**Background**

Advanced students and working players need a B-flat trumpet for daily use in orchestra, band and studio. They play for hours at a time, standing or seated, and carry the instrument in a fitted case. We are a brass-instrument workshop that machines, forms and solders its own parts.

**Goals**

- Sound in B-flat. Three finger-operated valves lower the pitch by two, one and three semitones, alone or together.
- Let the left hand correct sharp valve combinations while playing.
- Tune down by at least half a semitone from the highest setting.
- Medium-large bore: 11.66 mm within 0.1 mm, measured in the second valve's loop, as the trade classes it.
- Finger travel of 18 mm at most, with 1 to 3 N on the button over the whole stroke.
- Let condensed water out without taking anything apart.
- Let the player remove, clean and oil the valves without tools.

**Constraints**

- Volume: 3,000 a year.
- Case room: 540 x 190 x 140 mm, without mouthpiece.
- Mass: 1.25 kg at most, without mouthpiece.
- Mouthpiece: standard trumpet shank, taper 1:20, tip 9.7 mm, seating 24 mm deep.
- Loads without permanent bending: 50 N from a finger on any control or finger hold; 100 N along the mouthpiece and 50 N across it; a 50 N knock on the bell's rim.
- Blowing pressure: up to 0.2 bar.
- Environment: warm wet breath inside, sweat and polishing outside.
- Tooling: our tube bender needs a centreline radius of at least 2.5 tube diameters, and we can form a tapered tube from sheet only up to 200 mm long.

The designer's answer:

**Folding 1.33 m of tube into a 540 mm case**

A B-flat trumpet needs roughly 1.3 to 1.4 m of tube besides its mouthpiece, so the air column must be folded. I run a leadpipe forward, turn it back through a tuning bow, pass it through the valves, and turn it forward again into the bell. The centreline comes to about 1.33 m. Both large bows suit our bender: the tuning bow has a radius of 33.1 mm on 12.5 mm tube (2.65 diameters), the bell bow 36.5 mm on 12.7 mm (2.9 diameters).

The mouthpiece sets the receiver. A 1:20 taper opening at 10.9 mm reaches the shank's 9.7 mm tip after (10.9 - 9.7) x 20 = 24 mm. Behind it the leadpipe widens from 9 to 11.5 mm inside. It is one brass strip closed over a mandrel and welded, 199.6 mm long, just inside our limit. The seam lies on top, out of the wet.

**Valves that a player can take out**

Rotary valves would fit: four 11.7 mm ports need a rotor of only 17 to 20 mm. But each needs a linkage, and its rotor must be driven out of a bearing to be cleaned. A piston lifts out once its cap is unscrewed, so I choose pistons.

The stroke follows from the bore. The inlet meets one passage with the piston up and another with it down, so two 11.7 mm mouths sit one above the other. A stroke of 16 mm leaves 4.3 mm between them before the slant of the passages takes its share.

Each piston is 16.98 mm in a 17 mm bore. A thin shell with brazed-in liners would be lighter, but liners that turn inside 17 mm are far too tight for our bender. I mill the passages from stainless 303 bar, with a ball-shaped elbow where two drillings meet, then grind and lap each piston to its own casing. The price is weight: I estimate 69 g for everything that moves in one valve.

The spring stands inside a slotted barrel above the piston, on an acetal guide held in two notches of the casing. The guide's tabs pass through the barrel's slots and stop the piston turning. Slots and notches are 4 mm wide on one side and 3 mm on the other, so the guide seats one way only.

With 0.5 mm wire, a mean coil of 9 mm and 15 coils, the rate is 70,000 x 0.5⁴ / (8 x 9³ x 15) = 0.05 N/mm. Compressed 36.1 mm at rest and 52.1 mm when pressed, the spring gives 1.8 to 2.6 N. A shorter one of 0.6 mm wire in 14 coils would reach 3.6 N. A felt under the top cap stops the upstroke and a rubber pad in the cap stops the button.

The casings stand 23.5 mm apart. That leaves 4 mm between their walls and 1.5 mm between the 22 mm top caps.

**Loops too tight to bend**

Each valve loop returns to its casing about 20 mm from where it left. Our bender would need a 31 mm radius, so the legs would stand 62 mm apart, more than the whole length of the piston. The crooks are therefore pressed in halves from C260 brass and brazed. The knuckles that lead tubes into the ports are turned and drilled from C360 bar.

Measured from the valve axes, the loops add about 165, 80 and 252 mm, or 12.4, 6.0 and 18.9% of the open tube. Simple ratios ask for 12.2, 5.9 and 18.9%. A third loop of 280 mm would bring valves 1 and 3 together to 33.4% against an ideal 33.5%, but valve 3 alone would then play low, and its slide can only lower it further. All three together fall about 54 mm short, which a 27 mm pull of a slide supplies. Slides 1 and 3 each move 30 mm, with a ring for thumb or finger.

**Slides that seal and stay put**

Inner tubes are lapped to 12.56 mm for 12.6 mm outer tubes. Grease in the 0.04 mm gap seals them and holds the setting.

For tuning I could put both slide legs inside fixed tubes. Pulling the slide would then open a wide step just after the leadpipe's taper. I run the upper leg over the leadpipe's extension instead, which moves that step about 100 mm on, to the bow. At the full 30 mm pull, 8.5 mm of the upper leg and 18 mm of the lower stay engaged.

Slide 3 has a threaded rod with two nuts that lock each other, so it cannot fall off. A sprung lever with a cork closes a 3 mm drain in the tuning bow.

**Bell, braces and hand holds**

The bell's tapered stem is 352 mm long, too long to close from one sheet. I press it in two halves of 1 mm C260, braze them, and add a spun 0.6 mm flare with a 2 mm wire rolled into the rim. The stem's extra wall lies outside, so the bore runs on smoothly and a 0.4 mm step shows at the bow and at the flare. The bell lies in saddles on valves 1 and 3.

A 50 N push across the receiver's mouth would bend the leadpipe alone to about 153 MPa at its rear saddle (50 x 130 mm over 42.5 mm³), and further when it acts on the mouthpiece's rim. A Z-shaped brace therefore ties the receiver to the bell, which shares the load. A second one ties the bell to the leadpipe's extension further forward.

Hook, ring feet, Z braces and the water key's lever and saddle are lost-wax castings in brass. At 3,000 trumpets a year, that gives curved feet which fit their tubes without hand filing. Outside brass surfaces are silver-plated; sliding faces and threads are not. The pearl discs in the buttons are bought.

**Heat first, fits last**

1. Silver-solder the casings, their thicker tops, spacers, knuckles, saddles and the fixed tubes of slide 2 in a jig, then ream and hone the bores, because that heat moves them.
2. Braze the crooks, the rings and the bell separately.
3. Soft-solder the other slide tubes, bell, braces and leadpipe to the block, and each slide with its legs standing in their mates.
4. Buff, plate, and lap pistons and slides.
5. Fit the water key to the tuning slide, then the slides, stop nuts, bottom caps, valves, top caps, pads and buttons.

**Check against the brief**

- *Pitch and valve intervals:* to be tested. By simple ratio valve 3 alone is right, as 252 mm is 18.9% of the open tube; valves 1 and 3 together then need a 14 mm pull.
- *Correction while playing:* met by that estimate, 27 mm needed of 30 mm. With the tuning slide fully out all three valves together need (41.4% x 1,390 - 497) / 2 = 39 mm, so slide 1 must add 9 mm to slide 3's 30 mm. Slide 1 keeps only 5 mm engaged at full pull and has no stop, so one that the hand can release must be added.
- *Tuning range:* met. 60 mm of added tube lowers the pitch by about 70 cents, where 50 are asked.
- *Bore:* met, 11.7 mm in the second loop against 11.66 ± 0.1 mm. Inside the pistons the slanting passages narrow to an estimated 88 mm² against 107.5 mm² in the tube.
- *Finger travel:* met, 16 mm of 18 mm.
- *Button force:* not yet shown, as friction is to be tested. With the valves upright it is 1.1 to 1.9 N before friction, only 0.1 N inside the limit, so the spring's tolerance must be set. On its side the trumpet needs up to 1.8 + 16 x 0.05 = 2.6 N, which leaves 0.4 N for friction. The spring is 66 mm long when free, seven times its coil's width, so it may bow and rub in its barrel.
- *Water:* missed in part. The lever drains the tuning bow, but water that collects in the valve loops may need their slides pulled, and slide 3 its nuts unscrewed first. Slide 3 needs a sprung drain at its crook's lowest point, one more seal that can leak; slides 1 and 2 pull off by hand, as on most trumpets, but the brief rules that out, so they need drains too unless the buyer, still to be asked, allows it. On slide 3 that point lies on the crook's brazed seam, so the drain's seat there, and a lever or button clear of the stop's post, have still to be worked out. The lever's spring is worked hard, at an estimated 1,255 MPa against a limit of 1,330 MPa, so its life is to be tested; thinner wire would ease it, but press the cork less firmly.
- *Cleaning without tools:* met; the caps are knurled. A guide put in half a turn wrong can still tilt and catch by its narrow tab, so barrel and casing need a mark for the right side.
- *Case:* met, about 487 x 168 x 125 mm in 540 x 190 x 140 mm.
- *Mass:* about 1.15 kg, which leaves about 100 g for the added drains and stop; the finished trumpet is to be weighed.
- *Mouthpiece:* met, 24 mm.
- *50 N on a button:* met. The button lands on the cap, whose 1 mm web sees about 35 MPa; even soft C360 bears about 125 MPa.
- *50 N on the hook:* about 105 MPa at its root, close to what cast brass bears; to be tested, with a thicker root if it bends.
- *50 N on rings, slide stop, water key and the pull knob of slide 2:* to be tested.
- *Mouthpiece loads:* 100 N along the leadpipe gives 7 MPa at its thin end, but it also loads the soft solder in the saddles. That and the 50 N across, shared through the brace, are to be tested, once the brace's share is worked out for a push on the mouthpiece's rim.
- *Knock on the rim:* to be tested, as there may be no margin. With a 0.6 mm wall, 50 N x 287 mm over 116 mm³ would be 124 MPa where the stem leaves the front saddle, and soft brass yields at 75 to 150 MPa, depending on its grain. The stem's wall is therefore 1 mm: over 199 mm³ the knock gives 72 MPa, for about 75 g more. The risk stands until the test; if the stem gives, its wall must grow.
- *Blowing pressure:* to be tested for leaks on every trumpet.
- *Breath, sweat and polishing:* to be tested; the silver protects the outside, not the sliding faces.
- *Tooling limits:* met by the bows, 2.65 diameters of at least 2.5, and the leadpipe, 199.6 mm of 200 mm. The bell's stem is open: its pressed halves are 352 mm long. Unless the workshop confirms that it can form them, the stem must be joined from two shorter lengths.
- *3,000 a year:* not shown; the hours per trumpet are still to be added up.

Some turned walls are thin: the knuckles' solder spigots at 0.4 mm and the casings' upper spigots at 0.55 mm. Both are supported by the sleeves soldered over them. The relief under the top cap's thread, also 0.55 mm, is not; its stress under a hard-tightened cap has yet to be worked out.

The model below still lacks the drain on slide 3, the stop on slide 1 and the marks for the guide, which hold up its release. So do two open questions: drains on slides 1 and 2, and the length of the bell's stem. Next I:

1. knock a sample's rim;
2. measure the intervals;
3. try the valve spring in its barrel;
4. place the drain on slide 3 and check it for leaks;
5. add slide 1's stop and the guide's marks;
6. ask the buyer about drains on slides 1 and 2, and the workshop about the bell's stem.

design.py (build123d, millimetres) builds the pieces and their assembly, and ends with product, the parts list, where each made piece names the folder of its shop programs. Its other words: bodies: what moves as one, the first standing still; joins: how the copies of a body hold; joints: a tree, each at 0 in the pose drawn; stops: copies that meet at the end of a range; springs: their two ends; order: each copy with the way it comes from, and how far; show: about six seconds of the product at work; comes_out: pulls right out; yearly: how many are made in a year; spec: the ratings, loads, sizes and flows of such a product. Part 1 of 2:

FILE: design.py
"""B-flat trumpet with three piston valves and a reversed leadpipe.

Sizes are given in the playing position: z up the valves from the leadpipe's axis, y toward the bell from
valve 2, x to the player's right."""
from math import acos, atan2, cos, degrees, dist, pi, radians, sin, sqrt, tan

from build123d import *


ROLL, PITCH, LIFT = 20.7, 5.54, 47.5
POSE = Pos(0, 0, LIFT) * Rot(PITCH, 0, 0) * Rot(0, ROLL - 90, 0)

# Tubing
TUBE, WALL = 12.5, 0.4
BORE = TUBE - 2 * WALL
OUTER, SOCKET = 13.5, 12.6  # outer tubes and ferrules
INNER = SOCKET - 0.04  # inner tubes, lapped; a film of grease seals them and keeps a slide where it is set
LAP, BUTT = 3, 0.2  # depth of a soldered socket; the gap there behind a pressed end
FERRULE, SCORE = 10, (1, 0.5, 0.12)  # a ferrule's length; its scored ring: from the end, wide, deep
CROOK_R = 10

# Where the tubes run: (x, z)
LEAD, BELL = (17.5, 0), (-20.5, 5.5)
NEAR, WIDE = 5.5, 11.5  # the two offsets of the knuckles
UPPER, LOWER, THROUGH = -49.5, -69.5, -66
MAIN_LOW, TAIL = (WIDE, THROUGH), (-NEAR, THROUGH)
THIRD_UP, THIRD_LOW = (-NEAR, UPPER), (-NEAR, LOWER)
FIRST_UP, FIRST_LOW = (NEAR, LOWER + sqrt((2 * CROOK_R) ** 2 - (WIDE - NEAR) ** 2)), (WIDE, LOWER)

# Valve block
SPACING = 23.5
VALVE_Y = {1: -SPACING, 2: 0, 3: SPACING}
CASING, CASING_BORE, CASING_TOP, CASING_END = 19.5, 17, -16.5, -99.7
BORE_LEAD, PISTON_LEAD = 0.2, 0.7  # chamfers that lead a piston into its bore
BALUSTER, BALUSTER_BORE, BALUSTER_TOP, BALUSTER_END = 20.2, 18.2, 16, -28.5
TOP_SEAT, BOTTOM_SEAT, COLLAR = 12.5, -96.3, 2
TOP_THREAD, BOTTOM_THREAD, STEM_THREAD, FINE = 20, 19, 12, 0.5  # threads and their pitch
RELIEF, RELIEF_DEPTH = 0.9, 0.35
NOTCHES = (4, 3)  # unequal, so that a piston goes in one way only
PORT = BORE  # ports and passages carry the full bore
LINK, LINK_Z, LINK_BEARING = 17, (-61.5, -58), 25  # knuckles from valve 1 to 2 and from 2 to 3; they bow out to the left
LINK_BOW = SPACING / 2 * tan(radians(LINK_BEARING))
SPACER, SPACER_Z = 6, (-38, -86)
KNUCKLE = 12.5  # from a valve's axis to the knuckle's shoulder
SETBACK = {NEAR: 8, WIDE: 2}  # from a valve's axis to where a knuckle turns, along its tube
OVERRUN = {NEAR: 1.5, WIDE: 3, LINK: 1.5}  # a drill goes so far past the turn, to clear its outer corner
SECOND_BEARING = 110  # of slide 2, from the front toward the right

# Valve
STROKE = 16
PISTON, PISTON_TOP, PISTON_END = CASING_BORE - 0.02, -21, -79  # ground to its own honed casing, and lapped in
PISTON_HOLLOW, HOLLOW_DEPTH = 14.5, 5.5  # the recess in its foot; one as deep lightens its top
AIM = 8.8  # the radius at which a passage is centred on its port
ELBOW = PORT + 0.05  # the ball in which a passage turns
ELBOWS = {  # with the piston down, where the passages turn: into the slide, out of it, straight on
    1: [(0.9, -1.4, -50.5), (0.5, -1.4, -69), (-0.9, 0.1, -82.7)],
    2: [(1.1, -0.4, -49.5), (0.5, -1.2, -65.9), (-1, 1.5, -79.5)],
    3: [(0.3, 1.2, -66), (-0.5, 0.4, -50.1), (0.8, 0.1, -81.8)],
}
BARREL_SEAT, BARREL_BORE, BARREL_TOP = 14, 11.5, 12.8
BARREL = BARREL_SEAT - 0.1
BARREL_FLAT = 6.3  # from the axis; it keys the barrel's slots to the piston's passages
SLOT_Z, SLOT_R = (-19.5, 1), 1.25  # the slots are as wide as the notches, so that the guide too fits one way only
GUIDE, GUIDE_T, GUIDE_HOLE, GUIDE_SPAN, GUIDE_PLAY = 11, 1.5, 4, 18, 0.1
GUIDE_FLATS = 9.4  # across two flats, which keep the gate's vestige clear of the barrel
SPRING, SPRING_WIRE, SPRING_COILS, SPRING_FREE, SPRING_TOP = 9.5, 0.5, 15, 66, 13.4  # 1.8 to 2.6 N, of which the valve weighs 0.7
STEM, STEM_END = 5.3, 8
STEM_CUP = SPRING + 0.2  # it leaves 0.8 of wall behind the thread and its relief
FELT, FELT_T, FELT_HOLE = 13, 2, 5.5
TOP_CAP, CAP_TOP, CAP_CEILING = 22, 18.5, 16.3
CAP_HOLE, PAD_HOLE = 6.5, 7  # the gap round the stem vents the room above the piston
PAD_RECESS, PAD_T, PAD_SEAT = 17.5, 1.5, 17.3
PAD = PAD_RECESS - 0.1
STEM_TOP = PAD_SEAT + PAD_T + STROKE
BUTTON, BUTTON_T, STUD, STUD_L = 15.8, 4, 3, 5
PEARL, PEARL_T = 12, 1.2
BOTTOM_CAP, CAP_FLOOR, CAP_END, VENT = 21.3, -100, -101, 5
TOP_KNURL, BOTTOM_KNURL, KNURL_PITCH, KNURL_DEPTH = (14.5, 16.8), (-100.2, -98.3), 0.77, 0.09

# Slides: lengths of the outer tubes, and travels
FIRST_L, THIRD_L = 38.5, 86
MAIN_LEG = 55  # the lower inner leg comes free before the bow meets the bell
END_PLAY = 0.5  # behind the free end of an inner tube
SECOND_SEAM, SECOND_LAP = 20.5, 2
SECOND_FERRULE = 2 * SECOND_LAP
MAIN_SEAM, MAIN_BOW_Y = 142, 184
MAIN_BRACE_Y = MAIN_BOW_Y - FERRULE / 2
FIRST_PULL, THIRD_PULL, MAIN_PULL = 30, 30, 30  # with both legs still engaged
SECOND_PULL = 10  # it is played pushed home, and pulled only to take it out for cleaning
MAIN_R = dist(LEAD, MAIN_LOW) / 2
BRACE_ROD, BRACE_SOCKET, BRACE_FOOT, SOCKET_L = 4, 5.6, 9, 7
POST, TAIL_BRACE_Y, TUBE_BRACE_Y, STOP_POST_Y = 5.5, -66, 113, 115
STOP_ROD, STOP_THREAD_L, STOP_EYE, NUT, NUT_T, ROD_SPARE = 3, 13, 3.2, 8, 3.5, 3
STOP_OUT, STOP_ANGLE = 14, 20  # the rod stands left of the lower tube, where finger and thumb reach its nuts
RING, RING_BORE, RING_W, RING_EDGE, RING_Y = 26, 22.6, 5, 0.4, (-56, 70)
KNOB, KNOB_H, KNOB_SINK = 5, 5, 0.35

# Leadpipe
MOUTH_Y, RECEIVER_L, RECEIVER_D = -160, 45, (13.8, 12.5, 11.4)
MOUTH, MOUTH_TAPER, TAPER_L = 10.9, 1 / 20, 28  # standard trumpet mouthpiece shank: taper 1:20, tip 9.7
SLEEVE_Y = 77
VENTURI, PIPE_LAP, PIPE_WALL = 8.8, 5, 0.5
LEADPIPE = [(MOUTH_Y + RECEIVER_L - PIPE_LAP + BUTT, 10), (SLEEVE_Y + LAP - BUTT, TUBE)]  # (y, outside)
THROAT, PIPE_SEAT, PIPE_BORE = MOUTH - TAPER_L * MOUTH_TAPER, LEADPIPE[0][1] + 0.2, TUBE - 2 * PIPE_WALL
HOOK_Y, HOOK_R, HOOK_W = 62, 11.5, 5.3
HOOK_T = 2.6

# Bell
BELL_WALL = 0.6
STEM_WALL = 1  # thicker outward, for a knock on the rim bends the stem most where it leaves the front saddle
BOW, BOW_Y, TAIL_FERRULE, TAIL_FERRULE_L = 12.7, -122, 14, 16
BOW_R = dist(BELL, TAIL) / 2
BOW_BORE = BOW - 2 * BELL_WALL
JOINT_Y, JOINT_L, JOINT_D = -104, 4, 12  # the half lap of bow and stem, flush inside
CONE_Y, CONE_D = 30, 16.5  # where the cone ends; its diameter over a wall as thin as the flare's
STEM_ARCS, FLARE = [(4500, 2.5), (250, 5)], [(140, 24), (50, 34)]  # tangent arcs (radius, degrees); in tune with the main slide 5 out
RIM_WIRE = 2
RIM_CURL = (RIM_WIRE / 2 + BELL_WALL, 300)
FLANGE_T, FLANGE_W, FLANGE_L = 1.2, 8, 34
Z_ARM, Z_INSET = 4, 7  # the arm's width, and its place from a flange's tip
Z_DEPTH = {"rear": 6, "front": 4}  # of the arm, along the tubes
Z_BRACES = {"rear": (-118, -152), "front": (109, 107)}  # where the flanges begin on the bell and on the leadpipe
PILLOW_L, PILLOW_H, PILLOW_R = {1: 12, 3: 18}, 8, 3  # saddles from valves 1 and 3 to bell and leadpipe; the front ones bear the bell

# Water key: x from the main bow's centre through the pivot, z along the pivot
KEY_AT, NIPPLE_AT, PADDLE_AT, KEY_OPEN = 40, -25, (14, 31), 15.6  # degrees round the bow; of the lever
BOW_BACK = MAIN_R + TUBE / 2
PIVOT_X, ARM_R, ARM_T, ARM_W, ARM_DEPTH, PADDLE_W = BOW_BACK + 5.5, BOW_BACK + 6.5, 2.6, 2.5, 3.7, 11
NIPPLE, NIPPLE_H, NIPPLE_LAND, DRAIN = 6, 3.8, 0.3, 3
CORK, CORK_T, CORK_SQUEEZE, CUP = 7.5, 3, 0.35, 9.8  # the nipple's narrow land beds into the cork
PIVOT, PIVOT_THREAD, PIVOT_PITCH, PIVOT_NECK = 2.5, 2, 0.4, (1.45, 0.9)  # its shoulder is tightened against the tapped ear
PIVOT_HEAD, SCREW_SLOT = (3.8, 1.5), 0.5
HUB, EAR, KEY_PLAY = 4, 5, 0.3
SADDLE_Z, TAPPED_Z, EAR_Z = 6.6, -3.6, 5.3  # the saddle's outer faces; the inner faces of its two ears
KEY_WIRE, KEY_COIL_R, KEY_TURNS, KEY_PITCH, KEY_COIL_Z, KEY_FREE = 1, 2.8, 2.5, 1.05, 1.9, -20  # wound up as it is fitted: 3.2 N on the cork

UP = (Align.CENTER, Align.CENTER, Align.MIN)
CUT = Mode.SUBTRACT


# Features, for use inside a BuildPart

def step(d, z0, z1, mode=Mode.ADD):
    """A round step or bore on the z axis."""
    with Locations((0, 0, min(z0, z1))):
        Cylinder(d / 2, abs(z1 - z0), align=UP, mode=mode)


def drill(d, end, toward, length=25):
    """A drilled hole whose full diameter stops at end, and which opens toward that direction."""
    with BuildPart() as hole:
        with BuildSketch(Plane.XZ):
            Polygon((0, -d / 2 / tan(radians(59))), (d / 2, 0), (d / 2, length), (0, length), align=None)
        revolve(axis=Axis.Z)
    add(Plane(end, z_dir=toward) * hole.part, mode=CUT)


def cope(d, centre, along=(0, 1, 0)):
    """The hollow that fits a piece to a tube."""
    with Locations(Plane(centre, z_dir=along)):
        Cylinder(d / 2, 30, mode=CUT)


def knurl(d, z0, z1):
    with BuildSketch(Plane.XY.offset(z0 - 0.2)) as flutes:
        with PolarLocations(d / 2 - KNURL_DEPTH, round(pi * d / KNURL_PITCH)):
            Polygon((0, 0), (0.4, -0.33), (0.4, 0.33), align=None)
    extrude(flutes.sketch, z1 - z0 + 0.4, mode=CUT)


def rims(part, *places):
    """The round edges at each (diameter, z)."""
    return [e for e in part.edges().filter_by(GeomType.CIRCLE) for d, z in places if dist((2 * e.radius, e.arc_center.Z), (d, z)) < 0.01]


def bearing(angle):
    return Vector(sin(radians(angle)), cos(radians(angle)), 0)


def between(stations, y):
    """The diameter at y of a taper through (y, diameter) stations."""
    (y0, d0), (y1, d1) = next(pair for pair in zip(stations, stations[1:]) if y <= pair[1][0])
    return d0 + (d1 - d0) * (y - y0) / (y1 - y0)


def sink(tube, d):
    """Where a piece of diameter d begins, from the axis of the tube that it is coped to."""
    return sqrt(tube**2 - d**2) / 2 - 0.01


# Valve block

def port(leg, way):
    return leg[1], degrees(atan2(leg[0], way * SETBACK[abs(leg[0])]))


PORTS = {  # (z, bearing) of the inlet, the way into the slide, the way back from it, and the outlet
    1: [(LINK_Z[0], -LINK_BEARING), port(FIRST_UP, -1), port(FIRST_LOW, -1), port(TAIL, -1)],
    2: [(LINK_Z[1], -LINK_BEARING), (UPPER, SECOND_BEARING), (LOWER, SECOND_BEARING), (LINK_Z[0], 180 + LINK_BEARING)],
    3: [port(MAIN_LOW, 1), port(THIRD_LOW, 1), port(THIRD_UP, 1), (LINK_Z[1], 180 + LINK_BEARING)],
}


def passages(valve):
    """(elbow, direction) of the six holes in a piston that is up."""
    inlet, into, back, outlet = [bearing(angle) * AIM + (0, 0, z) for z, angle in PORTS[valve]]
    rise = Vector(0, 0, STROKE)
    mouths = [(inlet, into), (back, outlet), (inlet - rise, outlet - rise)]
    return [(Vector(elbow) + rise, (mouth - elbow).normalized()) for elbow, pair in zip(ELBOWS[valve], mouths) for mouth in pair]


def make_casing(valve):
    with BuildPart() as casing:
        step(BALUSTER_BORE - 0.1, CASING_TOP, BALUSTER_END)
        step(CASING, BALUSTER_END, BOTTOM_SEAT)
        step(BOTTOM_CAP - 0.3, BOTTOM_SEAT + COLLAR, BOTTOM_SEAT)
        step(BOTTOM_THREAD - 2 * RELIEF_DEPTH, BOTTOM_SEAT, BOTTOM_SEAT - RELIEF)
        step(BOTTOM_THREAD, BOTTOM_SEAT - RELIEF, CASING_END)
        chamfer(rims(casing, (BOTTOM_CAP - 0.3, BOTTOM_SEAT + COLLAR), (BOTTOM_THREAD, CASING_END)), 0.35)
        step(CASING_BORE, CASING_TOP, CASING_END, CUT)
        chamfer(rims(casing, (CASING_BORE, CASING_TOP)), BORE_LEAD)
        for side, width in zip((1, -1), NOTCHES):
            with Locations((0, side * CASING_BORE / 2, CASING_TOP)):
                Box(width, 4, 2 * GUIDE_T, mode=CUT)
        for z, angle in PORTS[valve]:
            drill(PORT, (0, 0, z), bearing(angle))
    return casing.part


def make_baluster():
    """The thicker top of a casing, which houses the spring."""
    r, waist, end = BALUSTER / 2, CASING / 2 - 0.05, BALUSTER_END
    with BuildPart() as baluster:
        with BuildSketch(Plane.XZ):
            with BuildLine():
                Polyline((r, end + 12), (r, TOP_SEAT), (0, TOP_SEAT), (0, end), (r - 0.1, end), (r - 0.1, end + 0.7), (waist, end + 1.2))
                ThreePointArc((waist, end + 1.2), (r + 0.15, end + 2.8), (waist, end + 4.4))
                Polyline((waist, end + 4.4), (r - 0.1, end + 4.8), (r - 0.1, end + 5.3), (waist, end + 5.8))
                TangentArc((r, end + 12), (waist, end + 5.8), tangent=(0, -1))
            make_face()
        revolve(axis=Axis.Z)
        step(TOP_CAP - 0.4, TOP_SEAT - COLLAR, TOP_SEAT)
        step(TOP_THREAD - 2 * RELIEF_DEPTH, TOP_SEAT, TOP_SEAT + RELIEF)
        step(TOP_THREAD, TOP_SEAT + RELIEF, BALUSTER_TOP)
        chamfer(rims(baluster, (TOP_CAP - 0.4, TOP_SEAT - COLLAR), (TOP_THREAD, BALUSTER_TOP)), 0.35)
        step(BALUSTER_BORE, end, BALUSTER_TOP, CUT)
    return baluster.part


def dome(d, z0, z1):
    """A round bar from z0 to z1, with a half ball under z0."""
    with BuildPart() as bar:
        with BuildSketch(Plane.XZ):
            with BuildLine():
                Polyline((0, z0 - d / 2), (0, z1), (d / 2, z1), (d / 2, z0))
                CenterArc((0, z0), d / 2, 0, -90)
            make_face()
        revolve(axis=Axis.Z)
    return bar.part


def knuckle_body(offset):
    shoulder = KNUCKLE - SETBACK[offset]
    with BuildPart() as knuckle:
        add(dome(OUTER, -OVERRUN[offset], shoulder))
        step(TUBE, shoulder, shoulder + LAP)
        drill(BORE, (0, 0, -OVERRUN[offset]), (0, 0, 1))
    return knuckle.part


def make_knuckle(offset):
    """Leads a tube that runs beside the valve into its port."""
    # Too tight to bend, so turned and drilled
    valve_axis = Vector(-offset, 0, -SETBACK[offset])
    with BuildPart() as knuckle:
        add(knuckle_body(offset))
        cope(CASING, valve_axis)
        drill(PORT, (0, 0, 0), valve_axis)
    return knuckle.part


LINK_AXES = [Vector(side * SPACING / 2, 0, LINK_BOW) for side in (-1, 1)]  # of the two valves, from the link's turn


def link_body():
    return dome(LINK, 0, LINK / 2)


def make_link_knuckle():
    # Too tight to bend, so turned and drilled
    with BuildPart() as link:
        add(link_body())
        for valve_axis in LINK_AXES:
            cope(CASING, valve_axis)
            drill(PORT, valve_axis.normalized() * -OVERRUN[LINK], valve_axis)
    return link.part


def make_post(d, span, foot, head):
    """Stands on a tube of diameter foot through the origin and carries one of diameter head at z = span."""
    with BuildPart() as post:
        step(d, sink(foot, d), span - sink(head, d))
        cope(foot, (0, 0, 0))
        cope(head, (0, 0, span))
    return post.part


def make_casing_spacer():
    return make_post(SPACER, SPACING, CASING, CASING)


# Valve

def piston_body():
    with BuildPart() as piston:
        step(PISTON, PISTON_END, PISTON_TOP)
        chamfer(rims(piston, (PISTON, PISTON_TOP)), 0.3)
        chamfer(rims(piston, (PISTON, PISTON_END)), PISTON_LEAD)
        step(BARREL_BORE, PISTON_TOP - HOLLOW_DEPTH, PISTON_TOP, CUT)
        step(PISTON_HOLLOW, PISTON_END, PISTON_END + HOLLOW_DEPTH, CUT)
    return piston.part


def make_piston(valve):
    with BuildPart() as piston:
        add(piston_body())
        with BuildSketch(Plane.XY.offset(PISTON_TOP)):
            Circle(BARREL_SEAT / 2)
            split(bisect_by=Plane.XZ.offset(-BARREL_FLAT))
        extrude(amount=-LAP, mode=CUT)
        with Locations(*[Pos(0, 0, STROKE) * Pos(elbow) for elbow in ELBOWS[valve]]):
            Sphere(ELBOW / 2, mode=CUT)
        with Locations(*[Plane(elbow, z_dir=direction) for elbow, direction in passages(valve)]):
            Cylinder(PORT / 2, 25, align=UP, mode=CUT)
    return piston.part


def barrel_body():
    with BuildPart() as barrel:
        step(BARREL, PISTON_TOP - LAP, BARREL_TOP)
        step(BARREL_BORE, PISTON_TOP - LAP, BARREL_TOP, CUT)
        step(STEM_THREAD, STEM_END - 1, BARREL_TOP, CUT)
    return barrel.part


FOOT_FLAT = BARREL_FLAT - 0.03


def make_barrel():
    with BuildPart() as barrel:
        add(barrel_body())
        for side, width in zip((1, -1), NOTCHES):
            with BuildSketch(Plane.XZ):
                with Locations((0, sum(SLOT_Z) / 2)):
                    RectangleRounded(width, SLOT_Z[1] - SLOT_Z[0], SLOT_R)
            extrude(amount=BARREL, dir=(0, side, 0), mode=CUT)
        with Locations((0, FOOT_FLAT, PISTON_TOP)):
            Box(BARREL, 2, LAP, align=(Align.CENTER, Align.MIN, Align.MAX), mode=CUT)
    return barrel.part


def make_guide():
    """Goes edge-on through the barrel's slots; the tabs are rounded so that it can be turned flat there."""
    with BuildPart() as guide:
        for side, width in zip((1, -1), NOTCHES):
            with BuildSketch(Plane.XZ):
                RectangleRounded(width - GUIDE_PLAY, GUIDE_T, 0.5)
            extrude(amount=GUIDE_SPAN / 2, dir=(0, side, 0))
        Cylinder(GUIDE_SPAN / 2, GUIDE_T, mode=Mode.INTERSECT)
        with BuildSketch():
            Circle(GUIDE / 2)
            Rectangle(GUIDE_FLATS, GUIDE_SPAN, mode=Mode.INTERSECT)
        extrude(amount=GUIDE_T / 2, both=True)
        Hole(GUIDE_HOLE / 2)
    return guide.part


def make_washer(d, thickness, hole=0):
    with BuildPart() as washer:
        step(d, 0, thickness)
        if hole:
            Hole(hole / 2)
    return washer.part


def make_valve_spring():
    return make_washer(SPRING, SPRING_TOP - CASING_TOP, SPRING - 2 * SPRING_WIRE)


STEM_KNURL = (BARREL_TOP, CAP_CEILING - FELT_T)  # a grip to unscrew it by


def stem_body():
    with BuildPart() as stem:
        step(STEM, BARREL_TOP, STEM_TOP)
        step(BARREL, BARREL_TOP, CAP_CEILING - FELT_T)
        step(STEM_THREAD - 2 * RELIEF_DEPTH, BARREL_TOP - RELIEF, BARREL_TOP)
        step(STEM_THREAD, STEM_END, BARREL_TOP - RELIEF)
        chamfer(rims(stem, (STEM_THREAD, STEM_END), (BARREL, CAP_CEILING - FELT_T)), 0.3)
        step(STEM_CUP, STEM_END, SPRING_TOP, CUT)
        drill(STUD - FINE, (0, 0, STEM_TOP - STUD_L - 3), (0, 0, 1))
        step(STUD, STEM_TOP - STUD_L - 1, STEM_TOP, CUT)
    return stem.part


def make_stem():
    with BuildPart() as stem:
        add(stem_body())
        knurl(BARREL, *STEM_KNURL)
    return stem.part

def top_cap_body():
    r, (low, high) = TOP_CAP / 2, TOP_KNURL
    with BuildPart() as cap:
        with BuildSketch(Plane.XZ):
            Polygon((0, TOP_SEAT), (r - 0.3, TOP_SEAT), (r - 0.3, low - 0.4), (r, low), (r, high), (r - 0.3, high + 0.4), (r - 0.3, CAP_TOP), (0, CAP_TOP), align=None)
        revolve(axis=Axis.Z)
        fillet(rims(cap, (TOP_CAP - 0.6, CAP_TOP)), 0.9)
        chamfer(rims(cap, (TOP_CAP - 0.6, TOP_SEAT)), 0.2)
        step(TOP_THREAD, TOP_SEAT, CAP_CEILING, CUT)
        step(PAD_RECESS, PAD_SEAT, CAP_TOP, CUT)
        step(CAP_HOLE, TOP_SEAT, CAP_TOP, CUT)
    return cap.part


def make_top_cap():
    with BuildPart() as cap:
        add(top_cap_body())
        knurl(TOP_CAP, *TOP_KNURL)
    return cap.part


def bottom_cap_body():
    r, (low, high) = BOTTOM_CAP / 2, BOTTOM_KNURL
    with BuildPart() as cap:
        with BuildSketch(Plane.XZ):
            Polygon((0, CAP_END), (r - 0.7, CAP_END), (r, low), (r, high), (r - 0.3, high + 0.4), (r - 0.3, BOTTOM_SEAT), (0, BOTTOM_SEAT), align=None)
        revolve(axis=Axis.Z)
        chamfer(rims(cap, (BOTTOM_CAP - 0.6, BOTTOM_SEAT)), 0.2)
        step(BOTTOM_THREAD, CAP_FLOOR, BOTTOM_SEAT, CUT)
        step(VENT, CAP_END, BOTTOM_SEAT, CUT)
    return cap.part

def make_bottom_cap():
    with BuildPart() as cap:
        add(bottom_cap_body())
        knurl(BOTTOM_CAP, *BOTTOM_KNURL)
    return cap.part


def make_button():
    with BuildPart() as button:
        step(BUTTON, 0, BUTTON_T)
        fillet(rims(button, (BUTTON, 0)), 2)
        fillet(rims(button, (BUTTON, BUTTON_T)), 1.5)
        step(STUD - 2 * RELIEF_DEPTH, -RELIEF, 0)
        step(STUD, -STUD_L, -RELIEF)
        chamfer(rims(button, (STUD, -STUD_L)), 0.35)
        step(PEARL + 0.1, BUTTON_T - PEARL_T, BUTTON_T, CUT)
    return button.part


# Slides

def make_sleeve(length):
    """An outer tube or ferrule, scored near its far end."""
    back, width, depth = SCORE
    with BuildPart() as sleeve:
        step(OUTER, 0, length - back - width)
        step(OUTER - 2 * depth, 0, length)
        step(OUTER, length - back, length)
        Hole(SOCKET / 2)
    return sleeve.part


def make_main_liner():
    """Drawn tube, sweated into the main outer tube: it carries the bore from the slide's lower leg to the knuckle."""
    return make_washer(TUBE, MAIN_LINER, BORE)


def make_inner_tube(length, bore=BORE):
    return make_washer(INNER, length, bore)


def make_second_inner_tube():
    """Coped like its outer tube, so that it goes in all the way to the casing."""
    with BuildPart() as tube:
        step(INNER, sink(CASING + END_PLAY, INNER), SECOND_SEAM + SECOND_LAP)
        Hole(BORE / 2)
        cope(CASING + END_PLAY, (0, 0, 0))
    return tube.part


def make_second_outer_tube():
    with BuildPart() as tube:
        step(OUTER, sink(CASING, OUTER), SECOND_SEAM)
        Hole(SOCKET / 2)
        cope(CASING, (0, 0, 0))
    return tube.part


def u_bend(d, radius, legs, bore=0):
    """Half a turn about the origin, with legs toward -y."""
    with BuildPart() as bend:
        with BuildLine():
            if legs[0]:
                Line((-radius, -legs[0]), (-radius, 0))
            CenterArc((0, 0), radius, 180, -180)
            Line((radius, 0), (radius, -legs[1]))
        with BuildSketch(Plane((-radius, -legs[0], 0), x_dir=(1, 0, 0), z_dir=(0, 1, 0))):
            Circle(d / 2)
            if bore:
                Circle(bore / 2, mode=CUT)
        sweep()
    return bend.part


def make_crook_half(lap=LAP):
    # A crook is too tight for the bender: two pressed halves are brazed together
    with BuildPart() as half:
        add(u_bend(TUBE, CROOK_R, (lap - BUTT, lap - BUTT), BORE))
        split(bisect_by=Plane.XY, keep=Keep.BOTTOM)
    return half.part


DRAIN_WAY = bearing(90 - KEY_AT - NIPPLE_AT)


def make_main_bow():
    with BuildPart() as bow:
        add(u_bend(TUBE, MAIN_R, (LAP, LAP), BORE))
        drill(DRAIN, DRAIN_WAY * MAIN_R, DRAIN_WAY)
    return bow.part


SOCKET_FLOOR = OUTER / 2 + SOCKET_L - LAP - 0.5


def footed(d, top):
    """A post whose foot spreads out on an outer tube."""
    with BuildPart() as post:
        step(BRACE_FOOT, sink(OUTER, BRACE_FOOT), OUTER / 2 + 0.5)
        with Locations((0, 0, OUTER / 2 + 0.5)):
            Cone(BRACE_FOOT / 2, d / 2, 1.2, align=UP)
        step(d, OUTER / 2, top)
    return post.part


def brace_socket_body():
    top = OUTER / 2 + SOCKET_L
    with BuildPart() as socket:
        add(footed(BRACE_SOCKET, top))
        chamfer(rims(socket, (BRACE_SOCKET, top)), 0.4)
        drill(BRACE_ROD + 0.1, (0, 0, SOCKET_FLOOR), (0, 0, 1))
    return socket.part


def make_brace_socket():
    with BuildPart() as socket:
        add(brace_socket_body())
        cope(OUTER, (0, 0, 0))
    return socket.part


BRACE_ROD_L = 2 * (MAIN_R - OUTER / 2 - SOCKET_L + LAP)
TUBE_SPAN = dist(MAIN_LOW, THIRD_LOW)


def make_tube_brace(other):
    return make_post(POST, TUBE_SPAN, OUTER, other)


def make_stop_brace():
    return make_post(POST, 2 * CROOK_R, OUTER, OUTER)


def stop_post_body():
    top = STOP_OUT + POST / 2 + 0.5
    with BuildPart() as post:
        add(footed(POST, top))
        fillet(rims(post, (POST, top)), 2)
    return post.part


def make_stop_post():
    """One carries the stop rod, which runs through the other."""
    with BuildPart() as post:
        add(stop_post_body())
        cope(OUTER, (0, 0, 0))
        cope(STOP_EYE, (0, 0, STOP_OUT))
    return post.part


def stop_nut_body():
    with BuildPart() as nut:
        step(NUT, 0, NUT_T)
        chamfer(nut.edges().filter_by(GeomType.CIRCLE), 0.3)
        Hole(STOP_ROD / 2)
    return nut.part


def make_stop_nut():
    with BuildPart() as nut:
        add(stop_nut_body())
        knurl(NUT, 0, NUT_T)
    return nut.part


def knob_body():
    neck, seat = 1.4, 2
    with BuildPart() as knob:
        with BuildSketch(Plane.XZ) as profile:
            Polygon((0, 0), (seat, 0), (seat, 0.6), (neck, 1.2), (neck, 1.6), (KNOB / 2, 2.8), (KNOB / 2, KNOB_H), (0, KNOB_H), align=None)
            head = profile.vertices().group_by(Axis.X)[-1].sort_by(Axis.Y)
            fillet(head[-1], 1.6)
            fillet(head[0], 1)
        revolve(axis=Axis.Z)
    return knob.part


def make_pull_knob():
    with BuildPart() as knob:
        add(knob_body())
        cope(TUBE, (0, 0, KNOB_SINK - TUBE / 2))
    return knob.part


# Cast fittings: their tube runs along y through the origin, and they rise along +x

def tube_body(stations, grow=0):
    """The solid taper through (y, diameter) stations."""
    with BuildPart() as taper:
        with BuildSketch():
            Polygon((0, stations[0][0]), *[(d / 2 + grow, y) for y, d in stations], (0, stations[-1][0]), align=None)
        revolve(axis=Axis.Y)
    return taper.part


def stretch(host, y0, y1):
    """The stations of a tube from y0 to y1."""
    return [(y0, between(host, y0)), *[(y, d) for y, d in host if y0 < y < y1], (y1, between(host, y1))]


def flange(host, y0, y1):
    """A leaf-shaped foot that lies on the tube whose stations are host."""
    ends, tip, side = stretch(host, y0 - 1, y1 + 1), (y1 - y0) / 5, FLANGE_W / 2
    with BuildPart() as foot:
        with BuildSketch(Plane.YZ) as outline:
            Polygon((y0, 0), (y0 + tip, -side), (y1 - tip, -side), (y1, 0), (y1 - tip, side), (y0 + tip, side), align=None)
            low, tips, high = outline.vertices().group_by(Axis.Y)
            fillet(low + high, 1.5 * tip)
            fillet(tips, 2)
        extrude(amount=20)
        add(tube_body(ends, FLANGE_T), mode=Mode.INTERSECT)
        add(tube_body(ends), mode=CUT)
    return foot.part


def bell_line(grow, arcs):
    """The edges of the bell's inside, or of what lies so far out from it: radius along x, length along y."""
    with BuildLine():
        edges = [Line((BOW_BORE / 2 + grow, JOINT_Y), (CONE_D / 2 - BELL_WALL + grow, CONE_Y))]
        for radius, angle in arcs:
            edges.append(JernArc(edges[-1] @ 1, edges[-1] % 1, radius - grow, -angle))
    return edges


PLAIN = [(-200, OUTER), (200, OUTER)]
RECEIVER = [(MOUTH_Y + 7, RECEIVER_D[1]), (MOUTH_Y + RECEIVER_L, RECEIVER_D[2])]
STEM_OF_BELL = [(BOW_Y, BOW), (JOINT_Y, BOW), (JOINT_Y, BOW_BORE + 2 * STEM_WALL), *[(p.Y, 2 * p.X) for k in range(5) for p in [bell_line(STEM_WALL, STEM_ARCS)[1] @ (k / 5)]]]
HOOK_FOOT = (HOOK_Y - 22, SLEEVE_Y - 2)
RING_FOOT, RING_X, CRADLE = (-12, 10), OUTER / 2 + 1 + RING / 2, (9, 4)
Z_SPAN = dist(BELL, LEAD)
Z_HOSTS = {"rear": RECEIVER, "front": PLAIN}


def make_ring_foot():
    with BuildPart() as foot:
        with Locations((OUTER / 2 + FLANGE_T, 0)):
            Box(FLANGE_T * 1.5, *CRADLE)
        add(flange(PLAIN, *RING_FOOT))
        with Locations((RING_X, 0)):
            Cylinder(RING / 2, FLANGE_W, mode=CUT)
    return foot.part


def make_finger_ring():
    """Brazed into its foot; of nickel silver, which is still stiff after that heat."""
    with BuildPart() as ring:
        Cylinder(RING / 2, RING_W)
        Hole(RING_BORE / 2)
        chamfer(ring.edges().filter_by(GeomType.CIRCLE), RING_EDGE)
    return ring.part


HOOK_ROOT = between(LEADPIPE, HOOK_Y) / 2 + (FLANGE_T + HOOK_T) / 2


def make_hook():
    with BuildPart() as hook:
        with BuildLine():
            foot = Line((HOOK_ROOT, HOOK_Y + 6), (HOOK_ROOT, HOOK_Y))
            bend = JernArc(foot @ 1, foot % 1, HOOK_R, 140)
            JernArc(bend @ 1, bend % 1, 4, -65)
        with BuildSketch(Plane((HOOK_ROOT, HOOK_Y + 6, 0), x_dir=(1, 0, 0), z_dir=(0, -1, 0))):
            RectangleRounded(HOOK_T, HOOK_W, 0.7)
        sweep()
        add(flange(LEADPIPE, *HOOK_FOOT))
    return hook.part


def z_arm_ends(which):
    """Where the arm meets the bell's flange and the leadpipe's: at opposite ends, which makes the Z."""
    on_bell, on_lead = Z_BRACES[which]
    return (on_bell + Z_INSET, on_lead + FLANGE_L - Z_INSET) if which == "rear" else (on_bell + FLANGE_L - Z_INSET, on_lead + Z_INSET)


def make_z_brace(which):
    (on_bell, on_lead), (bell_end, lead_end) = Z_BRACES[which], z_arm_ends(which)
    with BuildPart() as brace:
        with BuildLine() as path:
            Line((between(STEM_OF_BELL, bell_end) / 2 - 1, bell_end), (Z_SPAN - between(Z_HOSTS[which], lead_end) / 2 + 1, lead_end))
        with BuildSketch(Plane(path.line @ 0, x_dir=(0, 0, 1), z_dir=path.line % 0)):
            RectangleRounded(Z_ARM, Z_DEPTH[which], 1.2)
        sweep()
        add(tube_body(STEM_OF_BELL, 0.2), mode=CUT)
        add(Pos(Z_SPAN, 0) * tube_body(Z_HOSTS[which], 0.2), mode=CUT)
        add(flange(STEM_OF_BELL, on_bell, on_bell + FLANGE_L))
        add(Pos(Z_SPAN, 0) * Rot(0, 180, 0) * flange(Z_HOSTS[which], on_lead, on_lead + FLANGE_L))
    return brace.part


# Leadpipe and bell

def make_receiver():
    collar, body, tip = (d / 2 for d in RECEIVER_D)
    throat, seat, floor = THROAT / 2, PIPE_SEAT / 2, RECEIVER_L - PIPE_LAP
    with BuildPart() as receiver:
        with BuildSketch(Plane.XZ):
            Polygon((MOUTH / 2, 0), (collar, 0), (collar, 5.5), (body, 7), (tip, RECEIVER_L), (seat, RECEIVER_L), (seat, floor), (VENTURI / 2, floor), (VENTURI / 2, TAPER_L), (throat, TAPER_L), align=None)
        revolve(axis=Axis.Z)
        fillet(rims(receiver, (2 * collar, 0)), 0.6)
        chamfer(rims(receiver, (2 * tip, RECEIVER_L)), 0.3)
    return receiver.part


def make_leadpipe():
    """One strip, closed over a tapered mandrel. Its seam lies on top, out of the wet, and is welded and burnished on the mandrel."""
    with BuildPart() as pipe:
        add(tube_body(LEADPIPE))
        add(tube_body(LEADPIPE, -PIPE_WALL), mode=CUT)
    return pipe.part


def bell_wall(arcs, first=0, thick=BELL_WALL):
    """The bell's wall, from that edge of its line to the end of these arcs."""
    inside, outside = bell_line(0, arcs)[first:], bell_line(thick, arcs)[first:]
    with BuildPart() as wall:
        with BuildSketch():
            with BuildLine():
                add(inside + outside)
                Line(inside[0] @ 0, outside[0] @ 0)
                Line(inside[-1] @ 1, outside[-1] @ 1)
            make_face()
        revolve(axis=Axis.Y)
    return wall.part


def make_bell_stem_half():
    """Stem and flare are brazed on the bell's mandrel, and their seams are hammered and spun smooth there."""
    with BuildPart() as half:
        add(bell_wall(STEM_ARCS, thick=STEM_WALL))
        add(Plane.XZ.offset(-JOINT_Y) * make_washer(JOINT_D - 0.05, JOINT_L, BOW_BORE))
        split(bisect_by=Plane.XY, keep=Keep.BOTTOM)
    return half.part


def make_bell(rim=RIM_CURL):
    """The flare, spun from a disc; the rim is rolled back over its wire."""
    with BuildPart() as bell:
        add(bell_wall([*STEM_ARCS, *FLARE, rim], 1 + len(STEM_ARCS)), rotation=(90, 0, 0))
    return bell.part


LIP = bell_line(BELL_WALL, STEM_ARCS + FLARE)[-1]
RIM = LIP @ 1 + (LIP % 1).cross(Vector(0, 0, 1)) * RIM_WIRE / 2  # the middle of the wire


def make_rim_wire():
    with BuildPart() as wire:
        Torus(RIM.X, RIM_WIRE / 2)
    return wire.part


TAIL_Y = VALVE_Y[1] - KNUCKLE - LAP
BOW_LEGS = (JOINT_Y - BOW_Y, TAIL_Y - BOW_Y)
JOINT_FLOOR = Vector(-BOW_R, JOINT_L - BOW_LEGS[0], 0)


def make_bell_bow():
    with BuildPart() as bow:
        add(u_bend(BOW, BOW_R, BOW_LEGS, BOW_BORE))
        drill(JOINT_D, JOINT_FLOOR, (0, -1, 0))
    return bow.part


def make_tail_ferrule():
    with BuildPart() as ferrule:
        step(TAIL_FERRULE, 0, TAIL_FERRULE_L)
        Hole(SOCKET / 2)
        step(BOW + 0.1, LAP, TAIL_FERRULE_L, CUT)
    return ferrule.part


def pillow_seat(tube, valve):
    """The hollow for the leadpipe or the bell: its diameter, its middle, and its way, which follows the taper."""
    leg, host = {"lead": (LEAD, LEADPIPE), "bell": (BELL, STEM_OF_BELL)}[tube]
    d, y = between(host, VALVE_Y[valve]), VALVE_Y[valve]
    seat, slope = round(d + 0.15, 1) if d < 12.8 else round(2 * d + 0.6) / 2, (d - between(host, y - 1)) / 2
    return seat, Vector(0, 0, abs(leg[0]) + (seat - d) / 2 - 0.03), Vector(1 if leg[0] > 0 else -1, 0, -slope).normalized()


def make_casing_brace(tube, valve):
    """Brazed to a baluster; the tube is soft-soldered into its long saddle."""
    long, (seat, middle, along) = PILLOW_L[valve], pillow_seat(tube, valve)
    with BuildPart() as brace:
        with BuildSketch(Plane.XY.offset(sink(BALUSTER, long))):
            RectangleRounded(long, PILLOW_H, PILLOW_R)
        extrude(amount=middle.Z - sink(seat, PILLOW_H) - sink(BALUSTER, long) + 0.2)
        cope(BALUSTER, (0, 0, 0))
        cope(seat, middle, along)
    return brace.part


# Water key

def nipple_body():
    top = TUBE / 2 + NIPPLE_H
    with BuildPart() as nipple:
        step(NIPPLE, sink(TUBE, NIPPLE), top)
        chamfer(rims(nipple, (NIPPLE, top)), (NIPPLE - DRAIN) / 2 - NIPPLE_LAND)
        step(DRAIN, 0, top, CUT)
    return nipple.part


def make_nipple():
    with BuildPart() as nipple:
        add(nipple_body())
        cope(TUBE, (0, 0, 0))
    return nipple.part


def saddle_body():
    with BuildPart() as saddle:
        with BuildSketch(Plane.XY.offset(-SADDLE_Z)):
            with Locations(((MAIN_R + PIVOT_X + EAR / 2) / 2 + 0.75, 0)):
                SlotOverall(PIVOT_X + EAR / 2 - MAIN_R - 1.5, EAR)
        extrude(amount=2 * SADDLE_Z)
        with Locations((BOW_BACK + FLANGE_T, 0, TAPPED_Z)):
            Box(20, 20, EAR_Z - TAPPED_Z, align=(Align.MIN, Align.CENTER, Align.MIN), mode=CUT)
        with Locations((MAIN_R + 3, 0)):
            Box(20, 20, 20, align=(Align.MAX, Align.CENTER, Align.CENTER), mode=CUT)
        Torus(MAIN_R, TUBE / 2, mode=CUT)
    return saddle.part


def make_key_saddle():
    with BuildPart() as saddle:
        add(saddle_body())
        with Locations((PIVOT_X, 0)):
            step(PIVOT_THREAD, -SADDLE_Z, 0, CUT)
            step(PIVOT + 0.1, 0, SADDLE_Z, CUT)
    return saddle.part


CORK_SEAT, CUP_WAY = BOW_BACK + NIPPLE_H + CORK_T - CORK_SQUEEZE, bearing(90 - NIPPLE_AT)


def lever_body():
    def strap(start, end, width, depth):
        with BuildSketch(Plane.XZ.rotated((0, 0, start))) as cross_section:
            with Locations((ARM_R + ARM_T - depth / 2, 0)):
                Rectangle(depth, width)
        revolve(cross_section.sketch, Axis.Z, end - start)

    with BuildPart() as lever:
        strap(*PADDLE_AT, PADDLE_W, ARM_T)
        fillet([e for e in lever.edges().filter_by(GeomType.LINE) if e.length < PADDLE_W / 2], 2.5)
        strap(NIPPLE_AT, PADDLE_AT[0] + 4, ARM_W, ARM_DEPTH)
        with Locations((PIVOT_X, 0)):
            Cylinder(EAR / 2 - 0.1, ARM_W)
            step(HUB, TAPPED_Z + KEY_PLAY, EAR_Z - KEY_PLAY)
        with Locations(Plane((0, 0, 0), z_dir=CUP_WAY)):
            step(CUP, CORK_SEAT - 2, ARM_R + ARM_T)
            step(CORK + 0.1, CORK_SEAT - 2, CORK_SEAT, CUT)
    return lever.part


def make_key_lever():
    with BuildPart() as lever:
        add(lever_body())
        cope(PIVOT + 0.1, (PIVOT_X, 0, 0), (0, 0, 1))
    return lever.part


LEG_R = MAIN_R + sqrt((TUBE + KEY_WIRE) ** 2 / 4 - KEY_COIL_Z**2)  # one leg of the spring lies on the bow, the other under the paddle
LEG_TILT = degrees(acos((LEG_R + KEY_COIL_R) / PIVOT_X))
LEG_RUN = PIVOT_X * sin(radians(LEG_TILT))
BOW_LEG = Vector(-KEY_COIL_R, LEG_RUN + 1, 0)
PADDLE_LEG = Vector(KEY_COIL_R, LEG_RUN + sqrt((ARM_R - KEY_WIRE / 2) ** 2 - (LEG_R + 2 * KEY_COIL_R) ** 2), KEY_TURNS * KEY_PITCH)


def make_key_spring():
    with BuildPart() as spring:
        with BuildLine():
            coil = add(Rot(0, 0, 180) * Edge.make_helix(KEY_PITCH, PADDLE_LEG.Z, KEY_COIL_R)).edge()
            Line(BOW_LEG, coil @ 0)
            Line(coil @ 1, PADDLE_LEG)
        with BuildSketch(Plane(BOW_LEG, z_dir=(0, -1, 0))):
            Circle(KEY_WIRE / 2)
        sweep(transition=Transition.TRANSFORMED)
    return spring.part


def make_pivot_screw():
    (neck, neck_l), (head, high), under = PIVOT_NECK, PIVOT_HEAD, SADDLE_Z + KEY_PLAY
    with BuildPart() as screw:
        step(PIVOT, TAPPED_Z, under)
        step(neck, TAPPED_Z - neck_l, TAPPED_Z)
        step(PIVOT_THREAD, -SADDLE_Z, TAPPED_Z - neck_l)
        step(head, under, under + high)
        chamfer(rims(screw, (head, under + high), (PIVOT_THREAD, -SADDLE_Z)), 0.25)
        with Locations((0, 0, under + high)):
            Box(SCREW_SLOT, head, high, mode=CUT)
    return screw.part


# Placing

def on(leg, y, way=1):
    """On a tube's axis at y, with z along the tube and x away from the valves."""
    return Plane((leg[0], y, leg[1]), x_dir=(1 if leg[0] > 0 else -1, 0, 0), z_dir=(0, way, 0)).location


def toward(a, b):
    return Vector(b[0] - a[0], 0, b[1] - a[1]).normalized()


def across(a, b, y):
    """On tube a at y, with z toward tube b and y along the tubes."""
    return Plane((a[0], y, a[1]), x_dir=Vector(0, 1, 0).cross(toward(a, b)), z_dir=toward(a, b)).location


def rising(a, direction, y=0, way=1):
    """On tube a at y, with x along that direction and y along the tube."""
    return Plane((a[0], y, a[1]), x_dir=direction, z_dir=Vector(direction).cross(Vector(0, way, 0))).location


def turn(a, b, y, way=1):
    """Midway between two legs at y, with x from a to b and y toward the bend."""
    return rising(((a[0] + b[0]) / 2, (a[1] + b[1]) / 2), toward(a, b), y, way)


def valve(n, z=0):
    return Pos(0, VALVE_Y[n], z)


def radial(n, z, angle, out=0):
    """On valve n at height z, with z along a bearing and y up."""
    return valve(n, z) * Plane(bearing(angle) * out, x_dir=Vector(0, 0, 1).cross(bearing(angle)), z_dir=bearing(angle)).location


FIRST_Y, THIRD_Y = VALVE_Y[1] - KNUCKLE, VALVE_Y[3] + KNUCKLE  # the knuckles' shoulders

FIRST_END, THIRD_END = FIRST_Y - FERRULE - FIRST_L, THIRD_Y + FERRULE + THIRD_L  # where the crooks begin
SECOND_END = SECOND_SEAM + SECOND_FERRULE
FIRST_INNER, THIRD_INNER = FIRST_L + FERRULE - 2 * LAP - END_PLAY, THIRD_L + FERRULE - 2 * LAP - END_PLAY
MAIN_INNER, MAIN_OUTER = MAIN_BOW_Y - SLEEVE_Y - 2 * LAP - END_PLAY, MAIN_BOW_Y - FERRULE - THIRD_Y
MAIN_OVER, SLEEVE_L = MAIN_BOW_Y - MAIN_SEAM, MAIN_SEAM - SLEEVE_Y
MAIN_WAY = MAIN_LEG + LAP - FERRULE + END_PLAY  # what the lower leg takes of its outer tube
MAIN_LINER = MAIN_OUTER - MAIN_WAY - LAP
STOP_BRACE_Y, NUT_Y = THIRD_END - FERRULE / 2, STOP_POST_Y - POST / 2 - THIRD_PULL
ROD_Y = NUT_Y - 2 * NUT_T - ROD_SPARE
ROD_L = STOP_BRACE_Y + POST / 2 - ROD_Y
STOP = (-NEAR - STOP_OUT * cos(radians(STOP_ANGLE)), LOWER + STOP_OUT * sin(radians(STOP_ANGLE)))
SECOND_CROOK = radial(2, LOWER + CROOK_R, SECOND_BEARING, SECOND_END) * Rot(90, 90, 0)

CROOKS = [turn(FIRST_UP, FIRST_LOW, FIRST_END, -1), SECOND_CROOK, turn(THIRD_UP, THIRD_LOW, THIRD_END)]
RINGS = [rising(up, toward(low, up), y) for up, low, y in zip((FIRST_UP, THIRD_UP), (FIRST_LOW, THIRD_LOW), RING_Y)]
HOOK = rising(LEAD, (0, 0, 1))
MAIN_BOW = turn(LEAD, MAIN_LOW, MAIN_BOW_Y)
KEY = MAIN_BOW * Rot(0, 0, KEY_AT)
KEY_SPRING = KEY * Pos(PIVOT_X, 0, KEY_COIL_Z) * Rot(0, 0, LEG_TILT)
ON_NIPPLE = KEY * Rot(0, 0, NIPPLE_AT) * Rot(0, 90, 0)

if __name__ == "__main__":
    copies = lambda piece, places: [place * piece for place in places]
    valves = lambda piece, z=0: copies(piece, [valve(n, z) for n in VALVE_Y])
    second = lambda piece, out=0: copies(piece, [radial(2, z, SECOND_BEARING, out) for z in (UPPER, LOWER)])
    halves = lambda piece, *places: copies(piece, [place * Rot(0, flip, 0) for place in places for flip in (0, 180)])
    knuckles = lambda offset, *legs: copies(make_knuckle(offset), [on(leg, way * (SPACING + SETBACK[offset]), way) for leg, way in legs])
    assembly = Compound(children=[
        valve(1) * make_casing(1),  # First casing-1
        valve(2) * make_casing(2),  # Second casing-1
        valve(3) * make_casing(3),  # Third casing-1
        *valves(make_baluster()),  # Baluster
        *copies(make_link_knuckle(), [Pos(-LINK_BOW, SPACING / 2) * radial(n, z, 90) for n, z in zip((1, 2), LINK_Z)]),  # Link knuckle
        *copies(make_casing_spacer(), [radial(n, z, 0) for n in (1, 2) for z in SPACER_Z]),  # Casing spacer
        *knuckles(NEAR, (FIRST_UP, -1), (TAIL, -1), (THIRD_UP, 1), (THIRD_LOW, 1)),  # Near knuckle
        *knuckles(WIDE, (FIRST_LOW, -1), (MAIN_LOW, 1)),  # Wide knuckle
        valve(1) * make_piston(1),  # First piston-1
        valve(2) * make_piston(2),  # Second piston-1
        valve(3) * make_piston(3),  # Third piston-1
        *valves(make_barrel()),  # Barrel
        *valves(make_guide(), CASING_TOP - GUIDE_T / 2),  # Guide
        *valves(make_valve_spring(), CASING_TOP),  # Valve spring
        *valves(make_stem()),  # Stem
        *valves(make_washer(FELT, FELT_T, FELT_HOLE), CAP_CEILING - FELT_T),  # Felt
        *valves(make_top_cap()),  # Top cap
        *valves(make_washer(PAD, PAD_T, PAD_HOLE), PAD_SEAT),  # Pad
        *valves(make_button(), STEM_TOP),  # Button
        *valves(make_washer(PEARL, PEARL_T), STEM_TOP + BUTTON_T - PEARL_T),  # Pearl
        *valves(make_bottom_cap()),  # Bottom cap
        *halves(make_crook_half(), CROOKS[0], CROOKS[2]),  # Crook half
        *halves(make_crook_half(SECOND_LAP), SECOND_CROOK),  # Second crook half
        *copies(make_sleeve(FERRULE), [on(FIRST_UP, FIRST_Y, -1), on(FIRST_LOW, FIRST_Y - FIRST_L, -1), on(THIRD_UP, THIRD_Y), on(THIRD_LOW, THIRD_Y + THIRD_L), on(MAIN_LOW, MAIN_BOW_Y - FERRULE)]),  # Ferrule
        *copies(make_sleeve(FIRST_L), [on(FIRST_UP, FIRST_Y - FERRULE, -1), on(FIRST_LOW, FIRST_Y, -1)]),  # First outer tube
        *copies(make_inner_tube(FIRST_INNER), [on(FIRST_UP, FIRST_Y - LAP, -1), on(FIRST_LOW, FIRST_END + LAP)]),  # First inner tube
        *second(make_second_outer_tube()),  # Second outer tube
        *second(make_second_inner_tube()),  # Second inner tube
        *second(make_sleeve(SECOND_FERRULE), SECOND_SEAM),  # Second ferrule
        SECOND_CROOK * Pos(0, CROOK_R + TUBE / 2 - KNOB_SINK) * Rot(-90, 0, 90) * make_pull_knob(),  # Pull knob-1
        *copies(make_sleeve(THIRD_L), [on(THIRD_UP, THIRD_Y + FERRULE), on(THIRD_LOW, THIRD_Y)]),  # Third outer tube
        *copies(make_inner_tube(THIRD_INNER), [on(THIRD_UP, THIRD_Y + LAP), on(THIRD_LOW, THIRD_END - LAP, -1)]),  # Third inner tube
        *copies(make_ring_foot(), RINGS),  # Ring foot
        *copies(make_finger_ring(), [place * Pos(RING_X, 0) for place in RINGS]),  # Finger ring
        across(THIRD_LOW, THIRD_UP, STOP_BRACE_Y) * make_stop_brace(),  # Stop brace-1
        *copies(make_stop_post(), [across(THIRD_LOW, STOP, y) for y in (STOP_POST_Y, STOP_BRACE_Y)]),  # Stop post
        on(STOP, ROD_Y) * make_washer(STOP_ROD, ROD_L),  # Stop rod-1
        *copies(make_stop_nut(), [on(STOP, NUT_Y - k * NUT_T, -1) for k in (0, 1)]),  # Stop nut
        on(MAIN_LOW, THIRD_Y) * make_sleeve(MAIN_OUTER),  # Main outer tube-1
        on(MAIN_LOW, THIRD_Y + LAP) * make_main_liner(),  # Main liner-1
        on(LEAD, MAIN_SEAM) * make_sleeve(MAIN_OVER),  # Main outer leg-1
        on(LEAD, SLEEVE_Y + LAP) * make_inner_tube(MAIN_INNER, PIPE_BORE),  # Main inner tube-1
        on(MAIN_LOW, MAIN_BOW_Y - LAP, -1) * make_inner_tube(MAIN_LEG),  # Main inner leg-1
        MAIN_BOW * make_main_bow(),  # Main bow-1
        *copies(make_brace_socket(), [across(LEAD, MAIN_LOW, MAIN_BRACE_Y), across(MAIN_LOW, LEAD, MAIN_BRACE_Y)]),  # Brace socket
        across(LEAD, MAIN_LOW, MAIN_BRACE_Y) * Pos(0, 0, MAIN_R - BRACE_ROD_L / 2) * make_washer(BRACE_ROD, BRACE_ROD_L),  # Brace rod-1
        across(THIRD_LOW, MAIN_LOW, TUBE_BRACE_Y) * make_tube_brace(OUTER),  # Tube brace-1
        across(FIRST_LOW, TAIL, TAIL_BRACE_Y) * make_tube_brace(BOW),  # Tail brace-1
        on(LEAD, MOUTH_Y) * make_receiver(),  # Receiver-1
        rising(LEAD, (0, 0, 1)) * make_leadpipe(),  # Leadpipe-1
        on(LEAD, SLEEVE_Y) * make_sleeve(SLEEVE_L),  # Leadpipe sleeve-1
        HOOK * make_hook(),  # Hook-1
        *halves(make_bell_stem_half(), rising(BELL, (0, 0, -1))),  # Bell stem half
        on(BELL, 0) * make_bell(),  # Bell-1
        on(BELL, RIM.Y) * make_rim_wire(),  # Rim wire-1
        turn(BELL, TAIL, BOW_Y, -1) * make_bell_bow(),  # Bell bow-1
        on(TAIL, FIRST_Y, -1) * make_tail_ferrule(),  # Tail ferrule-1
        rising(BELL, toward(BELL, LEAD)) * make_z_brace("rear"),  # Rear Z brace-1
        rising(BELL, toward(BELL, LEAD)) * make_z_brace("front"),  # Front Z brace-1
        radial(1, LEAD[1], 90) * make_casing_brace("lead", 1),  # Rear leadpipe brace-1
        radial(3, LEAD[1], 90) * make_casing_brace("lead", 3),  # Front leadpipe brace-1
        radial(1, BELL[1], -90) * make_casing_brace("bell", 1),  # Rear bell brace-1
        radial(3, BELL[1], -90) * make_casing_brace("bell", 3),  # Front bell brace-1
        ON_NIPPLE * Pos(0, 0, MAIN_R) * make_nipple(),  # Nipple-1
        ON_NIPPLE * Pos(0, 0, CORK_SEAT - CORK_T) * make_washer(CORK, CORK_T),  # Cork-1
        KEY * make_key_saddle(),  # Key saddle-1
        KEY * make_key_lever(),  # Key lever-1
        KEY_SPRING * make_key_spring(),  # Key spring-1
        KEY * Pos(PIVOT_X, 0) * make_pivot_screw(),  # Pivot screw-1
    ])
    assembly.locate(POSE)


# The product

def at(place, *point):
    return list((POSE * place * Pos(*point)).position)


def way(*direction, place=Pos()):
    return list(Vector(at(place, *direction)) - Vector(at(place, 0, 0, 0)))


def some(piece, *numbers):
    return [f"{piece}-{n}" for n in numbers]


def made(material, finish, *names, **more):
    return {name: {"folder": name.lower().replace(" ", "_"), "material": material, "finish": finish, **more} for name in names}


def thread(male, d, z0, z1, pitch=FINE):
    return {"male": male, "d": d, "pitch": pitch, "from": [0, 0, z0], "to": [0, 0, z1]}


def solder(piece, *others):
    return [[piece, other, "solder"] for other in others]


def put(copies, direction=None, travel=20, **more):
    copies = [copies] if isinstance(copies, str) else copies
    return {"put": copies, "from": direction, "travel": travel, **more} if direction else {"put": copies, **more}
